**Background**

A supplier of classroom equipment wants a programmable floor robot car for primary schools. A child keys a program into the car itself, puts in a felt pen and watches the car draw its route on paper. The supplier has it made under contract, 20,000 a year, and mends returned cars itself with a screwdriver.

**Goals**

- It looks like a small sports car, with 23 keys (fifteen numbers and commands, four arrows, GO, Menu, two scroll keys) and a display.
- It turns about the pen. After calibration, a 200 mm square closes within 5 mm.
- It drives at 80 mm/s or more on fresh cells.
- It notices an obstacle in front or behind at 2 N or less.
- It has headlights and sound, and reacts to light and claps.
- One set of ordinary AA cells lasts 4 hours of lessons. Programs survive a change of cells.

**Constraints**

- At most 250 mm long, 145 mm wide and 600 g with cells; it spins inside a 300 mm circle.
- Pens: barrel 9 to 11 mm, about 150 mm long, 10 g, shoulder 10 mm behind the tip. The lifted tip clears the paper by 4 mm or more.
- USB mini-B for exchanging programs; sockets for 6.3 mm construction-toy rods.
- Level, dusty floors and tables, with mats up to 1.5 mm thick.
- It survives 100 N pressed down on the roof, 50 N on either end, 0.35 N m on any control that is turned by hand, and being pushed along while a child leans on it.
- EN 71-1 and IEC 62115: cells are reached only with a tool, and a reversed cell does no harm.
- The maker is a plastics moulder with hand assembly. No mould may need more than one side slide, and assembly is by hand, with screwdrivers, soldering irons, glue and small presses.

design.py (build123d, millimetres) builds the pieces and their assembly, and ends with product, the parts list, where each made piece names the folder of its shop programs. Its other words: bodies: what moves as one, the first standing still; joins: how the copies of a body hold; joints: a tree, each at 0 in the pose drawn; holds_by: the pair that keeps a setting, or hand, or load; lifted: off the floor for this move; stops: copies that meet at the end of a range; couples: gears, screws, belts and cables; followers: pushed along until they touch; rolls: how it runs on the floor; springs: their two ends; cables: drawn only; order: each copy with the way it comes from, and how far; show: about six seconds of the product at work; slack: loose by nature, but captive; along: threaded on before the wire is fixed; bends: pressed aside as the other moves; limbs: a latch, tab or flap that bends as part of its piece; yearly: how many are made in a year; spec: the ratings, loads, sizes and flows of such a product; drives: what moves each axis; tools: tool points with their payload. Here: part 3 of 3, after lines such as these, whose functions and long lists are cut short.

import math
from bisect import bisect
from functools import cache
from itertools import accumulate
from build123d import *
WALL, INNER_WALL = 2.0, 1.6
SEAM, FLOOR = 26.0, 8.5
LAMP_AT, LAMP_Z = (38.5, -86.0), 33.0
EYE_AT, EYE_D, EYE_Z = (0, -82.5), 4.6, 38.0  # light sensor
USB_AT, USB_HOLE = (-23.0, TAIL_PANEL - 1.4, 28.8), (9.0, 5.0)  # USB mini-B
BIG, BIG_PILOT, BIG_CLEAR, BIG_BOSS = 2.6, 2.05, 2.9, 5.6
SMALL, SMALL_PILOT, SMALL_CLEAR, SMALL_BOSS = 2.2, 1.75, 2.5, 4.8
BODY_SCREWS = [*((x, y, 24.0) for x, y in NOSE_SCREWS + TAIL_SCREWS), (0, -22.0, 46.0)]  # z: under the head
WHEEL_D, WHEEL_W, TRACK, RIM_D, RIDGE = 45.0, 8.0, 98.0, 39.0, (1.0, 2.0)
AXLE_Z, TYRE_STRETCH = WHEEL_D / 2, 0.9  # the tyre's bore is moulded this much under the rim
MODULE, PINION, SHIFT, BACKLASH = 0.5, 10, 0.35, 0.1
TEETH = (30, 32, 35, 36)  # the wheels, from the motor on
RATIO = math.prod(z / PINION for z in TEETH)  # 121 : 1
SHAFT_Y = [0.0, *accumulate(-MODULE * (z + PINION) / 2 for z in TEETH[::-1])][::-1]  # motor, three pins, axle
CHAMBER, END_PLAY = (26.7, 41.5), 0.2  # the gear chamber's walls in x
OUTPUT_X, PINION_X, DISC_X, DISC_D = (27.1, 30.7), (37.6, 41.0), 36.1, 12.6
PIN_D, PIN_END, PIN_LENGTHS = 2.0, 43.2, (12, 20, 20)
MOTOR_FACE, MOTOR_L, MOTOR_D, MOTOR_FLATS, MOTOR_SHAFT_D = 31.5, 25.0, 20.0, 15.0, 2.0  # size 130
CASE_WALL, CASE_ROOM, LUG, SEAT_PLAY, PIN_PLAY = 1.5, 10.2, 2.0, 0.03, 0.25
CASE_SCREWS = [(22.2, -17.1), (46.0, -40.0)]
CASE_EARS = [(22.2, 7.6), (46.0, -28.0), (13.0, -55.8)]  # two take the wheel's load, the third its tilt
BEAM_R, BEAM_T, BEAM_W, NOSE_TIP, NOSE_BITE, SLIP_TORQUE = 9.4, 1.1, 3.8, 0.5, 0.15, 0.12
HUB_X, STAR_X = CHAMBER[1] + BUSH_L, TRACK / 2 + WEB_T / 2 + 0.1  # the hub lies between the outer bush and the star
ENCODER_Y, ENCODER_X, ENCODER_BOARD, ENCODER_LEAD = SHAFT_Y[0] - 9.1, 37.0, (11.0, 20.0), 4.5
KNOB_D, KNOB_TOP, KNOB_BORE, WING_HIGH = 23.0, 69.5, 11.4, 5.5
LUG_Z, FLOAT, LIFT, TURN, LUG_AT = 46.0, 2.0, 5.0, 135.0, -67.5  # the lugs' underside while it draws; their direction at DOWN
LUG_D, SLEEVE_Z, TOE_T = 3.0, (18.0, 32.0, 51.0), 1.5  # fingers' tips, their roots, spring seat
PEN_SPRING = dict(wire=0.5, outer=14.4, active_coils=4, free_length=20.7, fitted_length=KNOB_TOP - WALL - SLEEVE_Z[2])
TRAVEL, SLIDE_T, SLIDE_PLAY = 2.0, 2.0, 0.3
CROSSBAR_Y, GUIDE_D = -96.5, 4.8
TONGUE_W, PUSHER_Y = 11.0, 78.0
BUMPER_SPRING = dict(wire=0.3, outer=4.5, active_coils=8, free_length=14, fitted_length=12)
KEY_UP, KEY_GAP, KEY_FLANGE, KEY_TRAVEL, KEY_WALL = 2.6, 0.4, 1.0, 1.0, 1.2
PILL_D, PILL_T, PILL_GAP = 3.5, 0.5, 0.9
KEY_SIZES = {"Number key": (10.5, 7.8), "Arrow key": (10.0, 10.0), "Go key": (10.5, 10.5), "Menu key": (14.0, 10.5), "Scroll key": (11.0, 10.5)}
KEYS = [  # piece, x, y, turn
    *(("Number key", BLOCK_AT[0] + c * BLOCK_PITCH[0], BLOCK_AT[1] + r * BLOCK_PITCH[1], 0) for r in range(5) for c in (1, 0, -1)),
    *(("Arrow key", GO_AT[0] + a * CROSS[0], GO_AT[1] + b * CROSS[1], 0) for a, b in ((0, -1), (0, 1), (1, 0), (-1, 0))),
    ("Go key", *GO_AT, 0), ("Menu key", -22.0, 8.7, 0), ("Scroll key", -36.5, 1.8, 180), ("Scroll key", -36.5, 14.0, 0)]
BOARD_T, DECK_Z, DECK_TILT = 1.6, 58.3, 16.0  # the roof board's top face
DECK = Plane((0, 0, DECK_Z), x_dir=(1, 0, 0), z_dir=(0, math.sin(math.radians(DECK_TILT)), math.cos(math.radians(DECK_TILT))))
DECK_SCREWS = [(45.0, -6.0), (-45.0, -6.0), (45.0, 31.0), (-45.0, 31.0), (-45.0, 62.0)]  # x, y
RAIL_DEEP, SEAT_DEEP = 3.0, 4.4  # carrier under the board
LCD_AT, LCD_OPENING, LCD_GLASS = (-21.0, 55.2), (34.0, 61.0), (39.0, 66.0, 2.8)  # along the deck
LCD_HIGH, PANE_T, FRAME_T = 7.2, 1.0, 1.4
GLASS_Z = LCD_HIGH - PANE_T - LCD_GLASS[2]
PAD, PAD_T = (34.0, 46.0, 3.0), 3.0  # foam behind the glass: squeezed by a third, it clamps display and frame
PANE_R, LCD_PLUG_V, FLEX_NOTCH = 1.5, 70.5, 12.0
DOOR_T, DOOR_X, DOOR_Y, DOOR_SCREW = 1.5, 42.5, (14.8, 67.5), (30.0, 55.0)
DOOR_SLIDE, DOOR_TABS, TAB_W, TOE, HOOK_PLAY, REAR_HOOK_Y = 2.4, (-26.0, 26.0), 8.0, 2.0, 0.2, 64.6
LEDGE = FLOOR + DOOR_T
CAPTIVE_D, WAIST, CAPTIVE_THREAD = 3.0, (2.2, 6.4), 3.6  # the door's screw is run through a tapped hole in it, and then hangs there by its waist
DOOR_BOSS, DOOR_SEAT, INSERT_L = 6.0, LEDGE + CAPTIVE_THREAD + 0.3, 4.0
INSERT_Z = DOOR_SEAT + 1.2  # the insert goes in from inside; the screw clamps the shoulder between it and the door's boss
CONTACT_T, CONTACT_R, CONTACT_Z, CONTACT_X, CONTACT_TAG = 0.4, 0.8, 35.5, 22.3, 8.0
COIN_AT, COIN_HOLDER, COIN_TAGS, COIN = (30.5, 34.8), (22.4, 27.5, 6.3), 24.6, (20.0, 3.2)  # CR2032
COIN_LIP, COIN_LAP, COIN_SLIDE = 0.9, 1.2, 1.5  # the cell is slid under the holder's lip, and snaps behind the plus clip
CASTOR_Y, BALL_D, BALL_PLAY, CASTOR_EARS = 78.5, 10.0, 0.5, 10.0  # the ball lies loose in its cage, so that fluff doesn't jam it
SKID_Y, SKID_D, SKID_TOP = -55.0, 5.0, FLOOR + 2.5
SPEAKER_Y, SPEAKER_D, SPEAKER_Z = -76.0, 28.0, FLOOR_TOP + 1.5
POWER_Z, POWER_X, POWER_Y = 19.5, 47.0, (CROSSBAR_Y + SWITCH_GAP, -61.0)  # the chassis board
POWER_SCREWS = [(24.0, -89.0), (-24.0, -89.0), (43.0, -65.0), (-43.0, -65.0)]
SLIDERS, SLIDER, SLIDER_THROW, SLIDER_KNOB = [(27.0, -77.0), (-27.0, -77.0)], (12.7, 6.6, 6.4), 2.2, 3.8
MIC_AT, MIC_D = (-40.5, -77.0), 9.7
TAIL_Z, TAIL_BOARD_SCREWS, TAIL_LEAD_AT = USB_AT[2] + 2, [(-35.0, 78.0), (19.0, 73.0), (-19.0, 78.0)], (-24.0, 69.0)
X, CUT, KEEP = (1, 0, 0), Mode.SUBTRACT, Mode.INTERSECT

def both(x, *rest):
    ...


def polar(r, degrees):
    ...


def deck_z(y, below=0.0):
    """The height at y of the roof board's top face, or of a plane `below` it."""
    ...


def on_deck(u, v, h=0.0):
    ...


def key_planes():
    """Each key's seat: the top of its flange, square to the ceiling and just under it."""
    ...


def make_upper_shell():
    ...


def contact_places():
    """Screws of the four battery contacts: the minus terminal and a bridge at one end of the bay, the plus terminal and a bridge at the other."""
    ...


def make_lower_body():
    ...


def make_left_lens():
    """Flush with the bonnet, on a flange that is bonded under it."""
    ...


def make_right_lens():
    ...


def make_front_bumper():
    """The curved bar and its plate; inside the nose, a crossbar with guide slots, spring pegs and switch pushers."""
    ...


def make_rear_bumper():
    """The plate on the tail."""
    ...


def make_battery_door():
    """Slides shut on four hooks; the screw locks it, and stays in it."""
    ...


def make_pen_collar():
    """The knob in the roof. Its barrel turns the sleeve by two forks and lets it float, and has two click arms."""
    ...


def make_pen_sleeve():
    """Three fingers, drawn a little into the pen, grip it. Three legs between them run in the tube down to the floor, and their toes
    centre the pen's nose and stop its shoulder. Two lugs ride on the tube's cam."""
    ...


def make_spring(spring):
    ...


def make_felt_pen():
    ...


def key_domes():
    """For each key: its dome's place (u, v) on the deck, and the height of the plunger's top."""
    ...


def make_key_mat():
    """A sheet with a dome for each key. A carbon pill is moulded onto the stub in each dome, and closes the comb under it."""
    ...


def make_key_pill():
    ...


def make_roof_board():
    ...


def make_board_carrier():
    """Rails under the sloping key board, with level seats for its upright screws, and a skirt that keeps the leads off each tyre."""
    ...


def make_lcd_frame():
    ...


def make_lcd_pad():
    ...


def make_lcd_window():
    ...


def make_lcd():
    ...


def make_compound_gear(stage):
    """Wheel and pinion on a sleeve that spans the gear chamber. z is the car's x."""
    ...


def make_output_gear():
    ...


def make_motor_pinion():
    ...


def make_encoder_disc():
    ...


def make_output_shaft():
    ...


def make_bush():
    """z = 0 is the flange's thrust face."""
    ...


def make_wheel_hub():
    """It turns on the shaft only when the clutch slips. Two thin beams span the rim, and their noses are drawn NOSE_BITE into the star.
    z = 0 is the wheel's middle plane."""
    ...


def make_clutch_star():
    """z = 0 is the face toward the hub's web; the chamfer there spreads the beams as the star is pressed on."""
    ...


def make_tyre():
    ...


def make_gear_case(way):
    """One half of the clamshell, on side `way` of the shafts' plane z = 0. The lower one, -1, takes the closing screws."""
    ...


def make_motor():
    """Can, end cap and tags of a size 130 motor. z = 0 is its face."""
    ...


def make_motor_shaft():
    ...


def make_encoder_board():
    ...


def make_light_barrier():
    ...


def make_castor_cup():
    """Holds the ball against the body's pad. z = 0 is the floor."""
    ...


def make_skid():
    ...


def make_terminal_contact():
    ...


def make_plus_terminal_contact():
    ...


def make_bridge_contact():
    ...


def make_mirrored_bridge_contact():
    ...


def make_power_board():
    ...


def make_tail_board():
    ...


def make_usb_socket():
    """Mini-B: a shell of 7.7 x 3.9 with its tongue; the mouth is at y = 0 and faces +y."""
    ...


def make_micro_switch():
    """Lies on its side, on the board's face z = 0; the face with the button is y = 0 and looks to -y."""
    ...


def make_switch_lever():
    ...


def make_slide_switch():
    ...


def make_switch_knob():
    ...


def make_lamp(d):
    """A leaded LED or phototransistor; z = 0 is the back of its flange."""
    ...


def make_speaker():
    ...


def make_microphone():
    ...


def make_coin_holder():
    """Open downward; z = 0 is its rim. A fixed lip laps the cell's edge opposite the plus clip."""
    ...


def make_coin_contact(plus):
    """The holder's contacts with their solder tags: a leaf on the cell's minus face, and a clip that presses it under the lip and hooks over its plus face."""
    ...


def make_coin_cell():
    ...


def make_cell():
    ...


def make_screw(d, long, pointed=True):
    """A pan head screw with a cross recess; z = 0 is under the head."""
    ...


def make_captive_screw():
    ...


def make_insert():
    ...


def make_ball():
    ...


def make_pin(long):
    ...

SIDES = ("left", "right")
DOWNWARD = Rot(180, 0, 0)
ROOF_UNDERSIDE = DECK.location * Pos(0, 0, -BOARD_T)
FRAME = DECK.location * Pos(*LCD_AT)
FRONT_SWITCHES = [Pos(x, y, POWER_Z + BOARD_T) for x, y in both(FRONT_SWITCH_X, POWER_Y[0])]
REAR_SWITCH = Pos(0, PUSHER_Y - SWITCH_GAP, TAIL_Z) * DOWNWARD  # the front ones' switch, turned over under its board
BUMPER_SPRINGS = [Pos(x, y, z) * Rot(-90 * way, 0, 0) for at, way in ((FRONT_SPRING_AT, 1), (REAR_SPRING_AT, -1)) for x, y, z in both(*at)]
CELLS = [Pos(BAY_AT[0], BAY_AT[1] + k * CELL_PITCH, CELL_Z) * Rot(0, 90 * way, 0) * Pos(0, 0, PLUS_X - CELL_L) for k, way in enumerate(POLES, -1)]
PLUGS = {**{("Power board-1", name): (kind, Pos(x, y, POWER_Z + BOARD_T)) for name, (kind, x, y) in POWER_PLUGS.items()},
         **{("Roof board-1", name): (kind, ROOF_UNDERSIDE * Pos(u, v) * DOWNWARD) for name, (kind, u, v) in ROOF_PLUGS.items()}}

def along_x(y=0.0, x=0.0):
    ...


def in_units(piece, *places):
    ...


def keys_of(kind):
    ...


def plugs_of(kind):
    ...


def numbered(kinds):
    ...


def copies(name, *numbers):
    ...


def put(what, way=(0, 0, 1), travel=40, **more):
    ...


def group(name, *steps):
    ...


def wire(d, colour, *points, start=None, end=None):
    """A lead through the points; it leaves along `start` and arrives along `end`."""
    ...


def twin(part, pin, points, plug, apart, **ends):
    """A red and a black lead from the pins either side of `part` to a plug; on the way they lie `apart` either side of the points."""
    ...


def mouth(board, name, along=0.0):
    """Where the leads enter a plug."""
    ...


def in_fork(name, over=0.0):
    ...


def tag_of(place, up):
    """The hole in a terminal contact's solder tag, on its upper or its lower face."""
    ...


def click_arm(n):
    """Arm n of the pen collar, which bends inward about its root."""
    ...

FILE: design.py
def drive_lists(n):
    """Bodies, joints, couples, joins and steps of drive n: 1 is the left, 2 the right."""
    side, s = SIDES[n - 1], 3 - 2 * n
    c = lambda name: f"{name}-{n}"
    out, back, up = (s, 0, 0), (-s, 0, 0), (0, 0, s)
    names = [f"{side} {what}" for what in ("rotor", "first gear", "second gear", "third gear", "wheel")]
    gears = [c(name) for name in ("Motor pinion", "First gear", "Second gear", "Third gear", "Output gear")]
    pins = [c("Short pin"), *copies("Long pin", 2 * n - 1, 2 * n)]
    bushes = copies("Bush", 2 * n - 1, 2 * n)
    bodies = {names[0]: [c("Motor shaft"), c("Encoder disc"), gears[0]], **{names[k]: [gears[k]] for k in (1, 2, 3)},
              names[4]: [c("Output shaft"), gears[4], c("Clutch star"), c("Wheel hub"), c("Tyre")]}
    joints = [{"name": name, "type": "hinge", "on": "chassis", "moves": name, "at": [s * DISC_X, y, AXLE_Z], "axis": [1, 0, 0]}
              for name, y in zip(names[::-1], SHAFT_Y[::-1])]
    couples = [{"follows": names[k], "drive": names[k + 1], "ratio": -TEETH[k] / PINION, "between": [gears[k], gears[k + 1]]} for k in (3, 2, 1, 0)]
    joins = [[c("Encoder disc"), c("Motor shaft"), "press"], [gears[0], c("Motor shaft"), "press"], [gears[4], c("Output shaft"), "press"],
             [c("Clutch star"), c("Output shaft"), "press"], [c("Wheel hub"), c("Clutch star"), "clamp"], [c("Tyre"), c("Wheel hub"), "press"],
             [c("Light barrier"), c("Encoder board"), "solder"]]
    # The shafts go into the open case one by one, from the motor on: each wheel rolls down the pinion before it into its seats.
    rolled = lambda k, angle: {"put": [f"@{side} axle" if k == 4 else f"@{names[k]}"], "path": [[0, 1.2, 0.3 * s], [0, 0, 25 * s]],
                               "turn": {"at": [0, SHAFT_Y[k - 1] + MODULE * PINION / 2, AXLE_Z], "axis": out, "angle": angle}}
    steps = [group(f"{side} motor", put([c("Motor"), c("Motor shaft")]), put(c("Encoder disc"), out, 15), put(gears[0], out, 15)),
             group(f"{side} axle", put(c("Output shaft")), put(gears[4], back, 15), put(bushes[0], back, 15), put(bushes[1], out, 20)),
             *(group(names[k], put(gears[k]), put(pins[k - 1], out, 25)) for k in (1, 2, 3)),
             group(f"{side} encoder", put(c("Encoder board")), put(c("Light barrier"), (0, 1, 0), 10)),
             group(names[4], put(c("Wheel hub")), put(c("Tyre"), out, 15)),
             group(f"{side} drive", put(c("Gear case")), put(f"@{side} motor", up), *(rolled(k, 8) for k in (1, 2, 3)), rolled(4, 15), put(f"@{side} encoder", up),
                   put(c("Gear cover"), up), put(copies("Case screw", 2 * n - 1, 2 * n), up, 20), put(f"@{names[4]}", out, 15), put(c("Clutch star"), out, 15))]
    return dict(bodies=bodies, joints=joints, couples=couples, joins=joins, steps=steps)


if __name__ == "__main__":
    small, contact_screw, long_big = make_screw(SMALL, 6.5), make_screw(SMALL, 5), make_screw(BIG, 10)
    case_screw, deck_screw, led, cell = make_screw(BIG, 8), make_screw(SMALL, 12), make_lamp(3), make_cell()
    bumper_spring, pill = make_spring(BUMPER_SPRING), make_key_pill()
    micro, lever, slider, knob = make_micro_switch(), make_switch_lever(), make_slide_switch(), make_switch_knob()
    terminals, bridges = contact_places()
    encoder = Plane((ENCODER_X, ENCODER_Y - BOARD_T, 0), x_dir=X, z_dir=(0, 1, 0)).location
    assembly = Compound(children=[
        Location() * make_lower_body(),  # Lower body-1
        Location() * make_upper_shell(),  # Upper shell-1
        Location() * make_left_lens(),  # Left lens-1
        Location() * make_right_lens(),  # Right lens-1
        Location() * make_front_bumper(),  # Front bumper-1
        Location() * make_rear_bumper(),  # Rear bumper-1
        *[place * bumper_spring for place in BUMPER_SPRINGS],  # Bumper spring
        Location() * make_pen_collar(),  # Pen collar-1
        Rot(0, 0, LUG_AT) * make_pen_sleeve(),  # Pen sleeve-1
        Location((0, 0, SLEEVE_Z[2])) * make_spring(PEN_SPRING),  # Pen spring-1

        Location() * make_felt_pen(),  # Felt pen-1
        *keys_of("Number key"),  # Number key
        *keys_of("Arrow key"),  # Arrow key
        *keys_of("Go key"),  # Go key
        *keys_of("Menu key"),  # Menu key
        *keys_of("Scroll key"),  # Scroll key
        DECK.location * make_key_mat(),  # Key mat-1
        *[DECK.location * Pos(u, v, PILL_GAP) * pill for u, v, _ in key_domes()],  # Key pill
        ROOF_UNDERSIDE * make_roof_board(),  # Roof board-1
        Location() * make_board_carrier(),  # Board carrier-1
        *[Pos(x, y, deck_z(y, BOARD_T) - SEAT_DEEP) * DOWNWARD * deck_screw for x, y in DECK_SCREWS],  # Carrier screw
        FRAME * make_lcd_frame(),  # Display frame-1
        FRAME * Pos(0, 0, GLASS_Z - PAD_T) * make_lcd_pad(),  # Display pad-1
        FRAME * Pos(0, 0, GLASS_Z) * make_lcd(),  # Display-1
        FRAME * Pos(0, 0, LCD_HIGH - PANE_T) * make_lcd_window(),  # Display window-1
        *in_units(make_gear_case(-1)),  # Gear case
        *in_units(make_gear_case(1)),  # Gear cover
        *in_units(case_screw, *(Pos(x, y, LUG) for x, y in CASE_SCREWS)),  # Case screw
        *[Pos(*spot, AXLE_Z + LUG) * long_big for at in CASE_EARS for spot in both(*at)],  # Drive screw
        *in_units(make_motor(), along_x(SHAFT_Y[0], MOTOR_FACE)),  # Motor
        *in_units(make_motor_shaft(), along_x(SHAFT_Y[0], MOTOR_FACE)),  # Motor shaft
        *in_units(make_encoder_disc(), along_x(SHAFT_Y[0])),  # Encoder disc
        *in_units(make_motor_pinion(), along_x(SHAFT_Y[0])),  # Motor pinion
        *in_units(make_compound_gear(0), along_x(SHAFT_Y[1])),  # First gear
        *in_units(make_compound_gear(1), along_x(SHAFT_Y[2])),  # Second gear
        *in_units(make_compound_gear(2), along_x(SHAFT_Y[3])),  # Third gear
        *in_units(make_output_gear(), along_x()),  # Output gear
        *in_units(make_pin(PIN_LENGTHS[0]), along_x(SHAFT_Y[1], PIN_END - PIN_LENGTHS[0])),  # Short pin
        *in_units(make_pin(PIN_LENGTHS[1]), *(along_x(y, PIN_END - PIN_LENGTHS[1]) for y in SHAFT_Y[2:4])),  # Long pin
        *in_units(make_output_shaft(), along_x()),  # Output shaft
        *in_units(make_bush(), along_x(0, CHAMBER[0] + END_PLAY) * DOWNWARD, along_x(0, CHAMBER[1] - END_PLAY)),  # Bush
        *in_units(make_wheel_hub(), along_x(0, TRACK / 2)),  # Wheel hub
        *in_units(make_clutch_star(), along_x(0, STAR_X)),  # Clutch star
        *in_units(make_tyre(), along_x(0, TRACK / 2)),  # Tyre
        *in_units(make_encoder_board(), encoder),  # Encoder board
        *in_units(make_light_barrier(), encoder * Pos(DISC_X - ENCODER_X, 0, BOARD_T)),  # Light barrier
        Location((0, CASTOR_Y, BALL_D / 2)) * make_ball(),  # Castor ball-1
        Location((0, CASTOR_Y, 0)) * make_castor_cup(),  # Castor cup-1
        *[Pos(x, y, BALL_D - 1.8) * DOWNWARD * small for x, y in both(CASTOR_EARS, CASTOR_Y)],  # Castor screw
        Location((0, SKID_Y, 0)) * make_skid(),  # Skid-1
        Location((0, SKID_Y, SKID_TOP + INNER_WALL)) * small,  # Skid screw-1
        Location() * make_battery_door(),  # Battery door-1
        Location((*DOOR_SCREW, INSERT_Z + INSERT_L)) * make_insert(),  # Door insert-1
        Location((*DOOR_SCREW, FLOOR)) * DOWNWARD * make_captive_screw(),  # Door screw-1
        *[place * cell for place in CELLS],  # AA cell
        terminals[0] * make_terminal_contact(),  # Terminal contact-1
        terminals[1] * make_plus_terminal_contact(),  # Plus terminal contact-1
        bridges[0] * make_bridge_contact(),  # Bridge contact-1
        bridges[1] * make_mirrored_bridge_contact(),  # Mirrored bridge contact-1
        *[place * Pos(0, 0, CONTACT_T) * contact_screw for place in terminals + bridges],  # Contact screw
        Location((*COIN_AT, LEDGE)) * make_coin_holder(),  # Coin cell holder-1
        Location((*COIN_AT, LEDGE)) * make_coin_contact(True),  # Coin plus clip-1
        Location((*COIN_AT, LEDGE)) * make_coin_contact(False),  # Coin minus leaf-1
        Location((*COIN_AT, LEDGE + COIN_LIP + COIN[1])) * DOWNWARD * make_coin_cell(),  # Coin cell-1
        Location((0, 0, POWER_Z)) * make_power_board(),  # Power board-1
        Location((0, 0, TAIL_Z)) * make_tail_board(),  # Tail board-1
        *[Pos(x, y, z + BOARD_T) * small for spots, z in ((POWER_SCREWS, POWER_Z), (TAIL_BOARD_SCREWS, TAIL_Z)) for x, y in spots],  # Board screw
        Location((*USB_AT[:2], TAIL_Z)) * Rot(0, 180, 0) * make_usb_socket(),  # USB socket-1
        *[place * micro for place in (*FRONT_SWITCHES, REAR_SWITCH)],  # Bumper switch
        *[place * lever for place in (*FRONT_SWITCHES, REAR_SWITCH)],  # Switch lever
        *[Pos(x, y, POWER_Z) * slider for x, y in SLIDERS],  # Slide switch
        *[Pos(x - SLIDER_THROW / 2, y, POWER_Z) * knob for x, y in SLIDERS],  # Switch knob
        Location((*MIC_AT, POWER_Z)) * make_microphone(),  # Microphone-1
        Location((0, SPEAKER_Y, SPEAKER_Z)) * make_speaker(),  # Speaker-1
        *[Pos(x, y, LAMP_Z) * Rot(0, 0, 90) * led for x, y in both(*LAMP_AT)],  # Headlight LED
        Location((*EYE_AT, EYE_Z - 1)) * make_lamp(5),  # Light sensor-1
        *plugs_of("PH2"),  # Connector PH2
        *plugs_of("PH3"),  # Connector PH3
        *plugs_of("GH2"),  # Connector GH2
        *plugs_of("GH3"),  # Connector GH3
        *plugs_of("GH4"),  # Connector GH4
        *plugs_of("GH5"),  # Connector GH5
        *plugs_of("GH14"),  # Connector GH14
        *[Pos(*at) * DOWNWARD * long_big for at in BODY_SCREWS],  # Body screw
    ])

UP, DOWN, NORMAL = (0, 0, 1), (0, 0, -1), tuple(DECK.z_dir)
UNDER = tuple(-DECK.z_dir)
DRIVES = [drive_lists(1), drive_lists(2)]
KEY_COPIES = numbered([k[0] for k in KEYS])
KEY_BODIES = [copy.lower().replace("-", " ") for copy in KEY_COPIES]
PILLS = copies("Key pill", *range(1, len(KEYS) + 1))
CONTACTS = ["Terminal contact", "Plus terminal contact", "Bridge contact", "Mirrored bridge contact"]
PLUG_COPIES = dict(zip(PLUGS, numbered([f"Connector {kind}" for kind, _ in PLUGS.values()])))
YELLOW, GREY, WHITE, BLACK = "#f6d912 plastic", "#8f8468 plastic", "white plastic", "black plastic"
MOTOR = "DC motor, size 130, knurled shaft, 4.5 V 0.9 W, 7500 rpm free, 5100 rpm at 0.7 mN m, 0.5 A stalled"
MICRO_SWITCH = "subminiature lever microswitch 12.8 x 6.5, right-angle pins, 30 V 0.1 A, 0.2 N"
COIN_CELL_HOLDER = "snap-in CR2032 holder with retaining lip, contacts and solder tags"
SLIDE_SWITCH = "slide switch SPDT 12.7 x 6.6, 30 V 2 A"
MOTOR_TORQUE, MOTOR_STALL, MOTOR_RPM, EFFICIENCY = 0.0007, 0.0022, 5100, 0.65  # N m, N m, rpm; efficiency of the four stages together
TAG_Y = [SHAFT_Y[0] + 6.1, SHAFT_Y[0] - 6.1]
MINUS_TERMINAL, PLUS_TERMINAL = contact_places()[0]
STACKED = (0, 0, 0.47)  # twin leads lie one over the other, as a fork takes them


def made(name, material, finish, **more):
    return {name: {"folder": name.lower().replace(" ", "_"), "material": material, "finish": finish, **more}}


def bought(name, what, material=None, finish=None, grams=None, **more):
    return {name: {"bought": what, **({"material": material, "finish": finish, "grams": grams} if material else {}), **more}}


product = {
    "name": "Programmable floor robot car",
    "yearly": 20000,
    "pieces": {
        **made("Lower body", "ABS", YELLOW), **made("Upper shell", "ABS", YELLOW), **made("Battery door", "ABS", YELLOW),
        **made("Left lens", "PC", "#dcdde0 plastic"), **made("Right lens", "PC", "#dcdde0 plastic"),
        **made("Front bumper", "PC", WHITE), **made("Rear bumper", "PC", WHITE), **made("Bumper spring", "stainless steel 304", "stainless steel"),
        **made("Pen collar", "ABS", GREY), **made("Pen sleeve", "acetal (POM)", WHITE, flexible=True), **made("Pen spring", "stainless steel 304", "stainless steel"),
        **{name: piece for kind in KEY_SIZES for name, piece in made(kind, "ABS", GREY).items()},
        **made("Key mat", "silicone", "light grey rubber"), **made("Board carrier", "ABS", BLACK), **made("Display frame", "ABS", BLACK),
        **made("Display pad", "foam", "black rubber"), **made("Display window", "PC", "clear"),
        **made("Gear case", "ABS", BLACK), **made("Gear cover", "ABS", BLACK), **made("Encoder disc", "acetal (POM)", BLACK),
        **made("Motor pinion", "acetal (POM)", WHITE), **made("First gear", "PA6", "#e8e0c8 plastic"), **made("Second gear", "acetal (POM)", WHITE),
        **made("Third gear", "PA6", "#e8e0c8 plastic"), **made("Output gear", "acetal (POM)", WHITE),
        **made("Output shaft", "stainless steel 303", "stainless steel"), **made("Bush", "brass C360", "brass"),
        **made("Wheel hub", "acetal (POM)", BLACK, flexible=True), **made("Clutch star", "PA6", "#e8e0c8 plastic"), **made("Tyre", "TPE", "black rubber"),
        **made("Castor cup", "acetal (POM)", WHITE), **made("Skid", "acetal (POM)", WHITE),
        **{name: piece for kind in CONTACTS for name, piece in made(kind, "phosphor bronze", "nickel", flexible=kind != "Plus terminal contact").items()},
        **made("Roof board", "FR4", "green"), **made("Power board", "FR4", "green"), **made("Tail board", "FR4", "green"), **made("Encoder board", "FR4", "green"),
        **bought("Felt pen", "felt pen 10 x 147", "PP", "#1c1a58 plastic", 9),
        **bought("Key pill", "conductive carbon contact pill for keypads, 3.5 x 0.5, under 100 ohm", "silicone", "black rubber", 0.006),
        **bought("Display", "graphic LCD 64 x 128, chip on glass, SPI, 3.3 V", "glass", "#77735f plastic", 18),
        **bought("Motor", MOTOR, "steel", "zinc steel", 16), **bought("Motor shaft", MOTOR, "steel", "steel", 0.9),
        **bought("Light barrier", "slotted photointerrupter, 3 mm gap", "PC", BLACK, 0.1),
        **bought("Short pin", "ISO2338 2x12"), **bought("Long pin", "ISO2338 2x20"), **bought("Castor ball", "BALL 10"),
        "AA cell": {"bought": "CELL AA", "grams": 23}, **bought("Coin cell", "coin cell CR2032, 3 V", "steel", "stainless steel", 3),
        **bought("Coin cell holder", COIN_CELL_HOLDER, "PA6", BLACK, 2),
        **bought("Coin plus clip", COIN_CELL_HOLDER, "phosphor bronze", "nickel", 0.03, flexible=True),
        **bought("Coin minus leaf", COIN_CELL_HOLDER, "phosphor bronze", "nickel", 0.05, flexible=True),
        **bought("USB socket", "USB mini-B socket", "steel", "nickel", 1),
        **bought("Bumper switch", MICRO_SWITCH, "PA6", BLACK, 0.5), **bought("Switch lever", MICRO_SWITCH, "stainless spring steel 301", "stainless steel", 0.1, flexible=True),
        **bought("Slide switch", SLIDE_SWITCH, "steel", "nickel", 1), **bought("Switch knob", SLIDE_SWITCH, "PA6", BLACK, 0.2),
        **bought("Microphone", "electret microphone capsule 9.7 x 6.5", "aluminium", "aluminium", 0.8),
        **bought("Speaker", "speaker 28 mm, 32 ohm 0.25 W", "steel", "zinc steel", 6),
        **bought("Headlight LED", "LED 3"), **bought("Light sensor", "phototransistor 5 mm, ambient light", "PC", "#6b5a2a plastic", 0.3),
        **{name: piece for kind in ("PH2", "PH3", "GH2", "GH3", "GH4", "GH5", "GH14") for name, piece in bought(
            f"Connector {kind}", f"JST {kind[:2]} header and keyed plug, {kind[2:]} ways", "PA6", WHITE, (4 + int(kind[2:])) / 20).items()},
        **bought("Body screw", "TAPPING 2.6x10"), **bought("Drive screw", "TAPPING 2.6x10"), **bought("Case screw", "TAPPING 2.6x8"),
        **bought("Board screw", "TAPPING 2.2x6.5"), **bought("Castor screw", "TAPPING 2.2x6.5"), **bought("Skid screw", "TAPPING 2.2x6.5"),
        **bought("Contact screw", "TAPPING 2.2x5"),
        **bought("Carrier screw", "TAPPING 2.2x12"), **bought("Door insert", "INSERT M3x4"),
        **bought("Door screw", "captive pan head screw M3 x 10, waisted shank", "steel", "zinc steel", 0.7,
                 threads=[{"male": True, "d": CAPTIVE_D, "pitch": 0.5, "from": [0, 0, -WAIST[1]], "to": [0, 0, -WAIST[1] - CAPTIVE_THREAD]}]),
    },
    "bodies": {
        "chassis": ["Lower body-1"], **DRIVES[0]["bodies"], **DRIVES[1]["bodies"],
        "collar": ["Pen collar-1"], "sleeve": ["Pen sleeve-1", "Felt pen-1"], "front bumper": ["Front bumper-1"], "rear bumper": ["Rear bumper-1"],
        "castor": ["Castor ball-1"], "power switch": ["Switch knob-1"], "sound switch": ["Switch knob-2"],
        **{body: [copy] for body, copy in zip(KEY_BODIES, KEY_COPIES)},
    },
    "joins": [
        *DRIVES[0]["joins"], *DRIVES[1]["joins"],
        ["Felt pen-1", "Pen sleeve-1", "clamp"], ["Left lens-1", "Upper shell-1", "glue"], ["Right lens-1", "Upper shell-1", "glue"],
        ["Headlight LED-1", "Left lens-1", "glue"], ["Headlight LED-2", "Right lens-1", "glue"], ["Light sensor-1", "Upper shell-1", "glue"],
        ["Door insert-1", "Lower body-1", "press"],  # set with heat, so that its knurl melts into the boss
        ["Speaker-1", "Lower body-1", "glue"], ["Coin cell holder-1", "Lower body-1", "glue"], ["Key mat-1", "Roof board-1", "press"],
        ["Display pad-1", "Display frame-1", "glue"], ["Display-1", "Display pad-1", "glue"], *([pill, "Key mat-1", "overmould"] for pill in PILLS),
        ["Display window-1", "Display-1", "glue"],  # by a rim of adhesive; the frame's pocket places both, and the foam presses them to the roof
        *([copy, "Power board-1", "solder"] for copy in (*copies("Bumper switch", 1, 2), *copies("Slide switch", 1, 2), "Microphone-1")),
        *([copy, "Tail board-1", "solder"] for copy in ("Bumper switch-3", "USB socket-1")),
        *([copy, board, "solder"] for (board, _), copy in PLUG_COPIES.items()),
    ],
    "joints": [
        *DRIVES[0]["joints"], *DRIVES[1]["joints"],
        {"name": "collar", "type": "hinge", "on": "chassis", "moves": "collar", "at": [0, 0, KNOB_TOP], "axis": UP, "range": [0, TURN],
         "holds_by": ["click arm 1", "Lower body-1"]},
        # Paper stops the pen at 0; the follower goes on down to the cam's foot, as it does when the robot is lifted
        {"name": "pen lift", "type": "slide", "on": "collar", "moves": "sleeve", "at": [0, 0, LUG_Z], "axis": UP, "range": [-FLOAT, LIFT], "lifted": True},
        {"name": "front bumper", "type": "slide", "on": "chassis", "moves": "front bumper", "at": [0, CROSSBAR_Y, SEAM], "axis": [0, 1, 0], "range": [0, TRAVEL]},
        {"name": "rear bumper", "type": "slide", "on": "chassis", "moves": "rear bumper", "at": [0, PUSHER_Y, SEAM], "axis": [0, -1, 0], "range": [0, TRAVEL]},
        {"name": "castor", "type": "ball", "on": "chassis", "moves": "castor", "at": [0, CASTOR_Y, BALL_D / 2], "axis": UP, "slack": True},
        *({"name": name, "type": "slide", "on": "chassis", "moves": name, "at": [x, y, POWER_Z - SLIDER[2]], "axis": X, "range": [0, SLIDER_THROW],
           "holds_by": [f"Switch knob-{n}", f"Slide switch-{n}"]} for n, name, (x, y) in zip((1, 2), ("power switch", "sound switch"), SLIDERS)),
        # a key's stroke ends with its pill on the roof board
        *({"name": body, "type": "slide", "on": "chassis", "moves": body, "at": list(seat.origin), "axis": list(-seat.z_dir), "range": [0, KEY_TRAVEL]}
          for body, seat in zip(KEY_BODIES, key_planes())),
    ],
    "stops": [
        *({"joint": "collar", "at": angle, "between": ["Pen sleeve-1", "Lower body-1"]} for angle in (0, TURN)),
        *({"joint": "front bumper", "at": at, "between": ["Front bumper-1", "Lower body-1"]} for at in (0, TRAVEL)),
        *({"joint": "rear bumper", "at": at, "between": ["Rear bumper-1", "Lower body-1"]} for at in (0, TRAVEL)),
        *({"joint": body, "at": 0, "between": [copy, "Upper shell-1"]} for body, copy in zip(KEY_BODIES, KEY_COPIES)),
    ],
    "couples": [*DRIVES[0]["couples"], *DRIVES[1]["couples"]],
    "limbs": [click_arm(1), click_arm(2)],
    "followers": [{"joint": "pen lift", "between": ["Pen sleeve-1", "Lower body-1"], "toward": -1},
                  *({"joint": f"click arm {n}", "between": [f"click arm {n}", "Lower body-1"], "toward": -1} for n in (1, 2))],
    "bends": [*([f"Switch lever-{n}", f"{end} bumper-1"] for n, end in ((1, "Front"), (2, "Front"), (3, "Rear"))), *(["Key mat-1", copy] for copy in KEY_COPIES)],
    "springs": [
        {"copy": "Pen spring-1", "from": ["sleeve", [0, 0, SLEEVE_Z[2]]], "to": ["collar", [0, 0, KNOB_TOP - WALL]]},
        *({"copy": f"Bumper spring-{n + 1}", "from": ["front bumper" if n < 2 else "rear bumper", list(place.position)],
           "to": ["chassis", list((place * Pos(0, 0, BUMPER_SPRING["fitted_length"])).position)]} for n, place in enumerate(BUMPER_SPRINGS)),
    ],
    # The castor's ball rolls, and the pen's tip is meant to drag.
    "rolls": {"along": [0, -1, 0], "wheels": [["left wheel", "Tyre-1"], ["right wheel", "Tyre-2"]]},
    "drives": [{"joint": f"{side} wheel", "by": [f"Motor-{n}", f"Motor shaft-{n}"], "rated": round(MOTOR_TORQUE * RATIO * EFFICIENCY, 3),
                "peak": min(MOTOR_STALL * RATIO * EFFICIENCY, SLIP_TORQUE), "speed": round(6 * MOTOR_RPM / RATIO), "brake": False} for n, side in enumerate(SIDES, 1)],
    "tools": [{"on": "Felt pen-1", "at": [0, 0, 0], "payload_kg": 0.01}],
    # Rails: VBAT, 4.5 V from three AA cells through the power switch and a 1.1 A resettable fuse; 0.5 A running, 1.2 A with both motors stalled.
    #        A FET in series blocks reversed cells. A 6 V suppressor clamps what the motors generate when the car is pushed: under 8 V at the 0.3 A that the clutches pass.
    #        +3V3, 0.1 A from a 16 V regulator on the power board. VCOIN, 3 V from the coin cell, keeps the programs in a serial RAM on the roof board. USB charges nothing.
    # Motors: the two bridges of a DRV8847 (1 A each, from 2.7 to 18 V) on the power board, by a red and a black lead each; both inputs high brake.
    #         GO or the power switch stops them. Keys: a carbon pill each on a comb of the roof board.
    # Encoders: a three-core lead each to the power board. Front switches, microphone and sound switch: soldered to the power board.
    # Headlights and speaker: a transistor each on the power board, twin leads. Light sensor: a divider there, twin lead.
    # All of these reach the processor on the roof board by the 14-core harness. USB and rear switch: five-core lead from the tail board. Display: flat cable.
    "cables": [
        wire(1.2, "red", tag_of(PLUS_TERMINAL, True), (4.5, 20, 39.5), (11, 15, 39), (17.5, 4, 38), (18, -12, 37.5), in_fork("battery", 0.6), (19, -48.5, 37.5), (15, -62, 35),
             mouth("Power", "battery", 2), start=(0, -0.5, 1), end=DOWN),
        wire(1.2, "black", tag_of(MINUS_TERMINAL, False), (-26, 53, 32), (-17, 52, 28.2), (-4, 51, 27.6), (3.5, 39, 27.5), (3.5, 23.5, 29), (11.5, 13, 33), (15.5, 1.5, 36), (14.5, -12, 36.5),
             in_fork("battery", -0.6), (13.5, -47.5, 36.5), (13, -61, 35), mouth("Power", "battery", -2), start=(0.3, 0, -1), end=DOWN),
        *(wire(1.0, colour, (s * 3.6, y, AXLE_Z + 0.2), (s * 2.6, y, 31), (s * 8, y - 3, 38.5 + k), (s * (22 + k), -57, 38.5 + k), mouth("Power", f"motor {side}", s * (2 * k - 1)),
               start=UP, end=DOWN) for s, side in ((1, "L"), (-1, "R")) for k, (colour, y) in enumerate(zip(("black", "red"), TAG_Y[::-1]))),
        *(wire(1.4, "blue", (s * ENCODER_X, ENCODER_Y - BOARD_T, AXLE_Z + s * ENCODER_LEAD), *route, mouth("Power", f"encoder {side}"), start=(0, -1, 0), end=DOWN)
          for s, side, route in ((1, "L", [(45.5, -65, 27.5), (46.5, -66, 38.5), (36.5, -62, 40)]), (-1, "R", [(-39, -59, 20), (-46.5, -59.5, 30), (-41, -61.5, 38.5), (-34.5, -64.5, 36.5)]))),
        *twin((2, SPEAKER_Y - 9, SPEAKER_Z + 2.8), (1, 0, 0), [(1.5, -90, 17), (1.5, -97, 21.5), (3.5, -97, 31), (4.5, -91.5, 32.5)], ("Power", "speaker"), (1, 0, 0),
              start=(0, -1, 0.5), end=DOWN),
        # The leads between the body's halves are gripped in forks, clear of pillar and tyres. Beyond its fork each has a loop of about 100 mm, which lies on the
        # battery bay or over the motors, so that it is plugged in view while the shell is tipped on its side.
        wire(3.0, "grey", mouth("Roof", "harness"), (-10, 21.5, 34.5), (-1, 30.5, 28.5), (0, 46.5, 30.5), (-12.5, 54.5, 31.5), (-25.5, 47, 34), (-26, 32.5, 37.5), (-18.5, 20.5, 40),
             in_fork("harness rear"), (-18, -8.5, 42), in_fork("harness front"), (-15.5, -42, 43), (-10, -56, 43.5), (-7.5, -63, 38), mouth("Power", "harness"), start=UNDER, end=DOWN),
        *(lead for s, side in ((1, "L"), (-1, "R")) for lead in twin(
            (s * LAMP_AT[0], LAMP_AT[1], LAMP_Z - 4), (0, 1.25, 0),
            [(s * x, y, z) for x, y, z in ((31.5, -86, 30.5), (28.5, -80.5, 36.5), in_fork("lamp L"), (26.5, -62, 35.5), (29, -45.5, 45.5), (24, -38, 46.5), (18, -44.5, 46), (18.5, -63.5, 43.5),
                                           (17.5, -78, 39), (15.5, -86.5, 33.5))], ("Power", f"lamp {side}"), STACKED, start=(-s, 0, -0.2), end=DOWN)),
        *twin((*EYE_AT, EYE_Z - 5), (1.25, 0, 0), [(6.5, -84, 26.5), (11.5, -84, 33), (7.5, -80, 38.5), in_fork("eye"), (8.5, -59.5, 37.5), (9, -45.5, 48.5), (3.5, -38.5, 49), (-2.5, -45.5, 48),
                                                   (-3, -65, 45), (-5.5, -76.5, 39.5), (-6, -86, 34)], ("Power", "eye"), STACKED, start=(0.3, 0, -1), end=DOWN),
        *twin((*COIN_AT, LEDGE + COIN_HOLDER[2] + 4.5), (0, COIN_TAGS / 2, 0),
              [(26.5, 26, 27), (19, 30.5, 29), in_fork("coin"), (19, 51.5, 29), (31, 59, 27), (39.5, 51.5, 27), (39, 31, 29), (34, 21.5, 31.5), (28.5, 29.5, 32), (33, 38.5, 32)],
              ("Roof", "coin"), STACKED, start=UP, end=NORMAL),
        wire(1.6, "grey", (*TAIL_LEAD_AT, TAIL_Z), in_fork("tail"), (-23.5, 49, 28), (-29, 36, 28), (-26, 21, 28), (-14, 17, 28), (-7, 27, 28), (-11, 42, 29), (-15.5, 50, 30),
             mouth("Roof", "tail"), start=(0, -1, -0.7), end=NORMAL),
        # The display's flat cable leaves the glass's rear edge, folds under it, and passes the frame's floor.
        wire(0.3, "orange", *(on_deck(LCD_AT[0], LCD_AT[1] + LCD_GLASS[1] / 2 + v, GLASS_Z + h)
                              for v, h in (*(polar(1.4, 90 - 45 * k) for k in range(5)), (-1.2, -1.3), (-4, -1.8), (-6.4, -3.6), (-8.6, -5.4))),
             on_deck(LCD_AT[0], LCD_PLUG_V + 4.5, -2.6), start=tuple(DECK.y_dir), end=tuple(-DECK.y_dir)),
    ],
    "order": [
        *DRIVES[0]["steps"], *DRIVES[1]["steps"],
        group("power", put("Power board-1"), *(put([f"Bumper switch-{n}", f"Switch lever-{n}"]) for n in (1, 2)),
              *(put([f"Slide switch-{n}", f"Switch knob-{n}"], DOWN) for n in (1, 2)), put("Microphone-1", DOWN),
              put([copy for (board, _), copy in PLUG_COPIES.items() if board == "Power board-1"])),
        group("tail", put("Tail board-1"), put(["Bumper switch-3", "Switch lever-3"], DOWN), put("USB socket-1", DOWN)),
        group("front bumper", put("Front bumper-1"), put(copies("Bumper spring", 1, 2), (0, 1, 0), 20)),
        group("rear bumper", put("Rear bumper-1"), put(copies("Bumper spring", 3, 4), (0, -1, 0), 20)),
        group("keypad", put("Key mat-1"), put(PILLS, UNDER, 10)),
        group("deck", put("Roof board-1"), put([copy for (board, _), copy in PLUG_COPIES.items() if board == "Roof board-1"], UNDER), put("@keypad", NORMAL),
              *(put(f"{name}-1", NORMAL) for name in ("Display frame", "Display pad", "Display", "Display window"))),
        group("top", put("Upper shell-1"), put(["Left lens-1", "Right lens-1"], DOWN), put([*copies("Headlight LED", 1, 2), "Light sensor-1"], DOWN),
              *(put(copy, tuple(-seat.z_dir), 12) for copy, seat in zip(KEY_COPIES, key_planes())),
              put("@deck", DOWN, 50), put("Board carrier-1", DOWN, 50), put(copies("Carrier screw", *range(1, 6)), DOWN)),
        put("Lower body-1"), put(["Coin cell holder-1", "Coin plus clip-1", "Coin minus leaf-1"], DOWN, 20),
        put("Door insert-1"), put(["Skid-1", "Castor ball-1"], DOWN, 20), put("Castor cup-1", DOWN, 20),
        put(copies("Castor screw", 1, 2), DOWN, 20), put([*(f"{name}-1" for name in CONTACTS), "Speaker-1"]),
        put([*copies("Contact screw", 1, 2, 3, 4), "Skid screw-1"]), put("@power"), put("@left drive", UP, 60), put("@right drive", UP, 60), put(copies("Drive screw", *range(1, 7))),
        put("@front bumper"), put("@rear bumper"), {"put": ["@tail"], "path": [[0, -1.5, 0], [0, 0, 30]]}, put(copies("Board screw", *range(1, 8))),
        put("Pen sleeve-1"), put("Pen spring-1"), put("Pen collar-1"), put("@top", UP, 60), put(copies("Body screw", *range(1, 6)), DOWN, 60),
        put(copies("AA cell", 1, 2, 3), DOWN, 25), {"put": ["Coin cell-1"], "path": [[0, COIN_SLIDE - 0.1, 0], [0, 0, -20]]},
        {"put": ["Battery door-1"], "path": [[0, DOOR_SLIDE - 0.1, 0], [0, 0, -15]]},
        put("Door screw-1", DOWN, 15), put("Felt pen-1", UP, 80),
    ],
    "show": [
        {"move": {"go key 1": KEY_TRAVEL}, "seconds": 0.3}, {"move": {"go key 1": 0}, "light": True, "seconds": 0.3},
        {"move": {"roll": 150}, "seconds": 1.5}, {"move": {"front bumper": TRAVEL}, "seconds": 0.2}, {"move": {"front bumper": 0, "collar": TURN}, "seconds": 1},
        {"move": {"roll": 0}, "seconds": 1.5}, {"move": {"left wheel": 196, "right wheel": -196}, "seconds": 0.8}, {"move": {"collar": 0}, "seconds": 0.6},
    ],
    "spec": {"grams": 500, "size": [220, 130, None], "volts": 4.5, "watts": 2.3, "run_hours": 4,
             "loads": [{"on": "Upper shell-1", "newtons": 100, "way": DOWN, "at": [0, -16, 68]}, {"joint": "collar", "newton_metres": 0.35},
                       {"joint": "front bumper", "newtons": 50}, {"joint": "rear bumper", "newtons": 50}]},
}
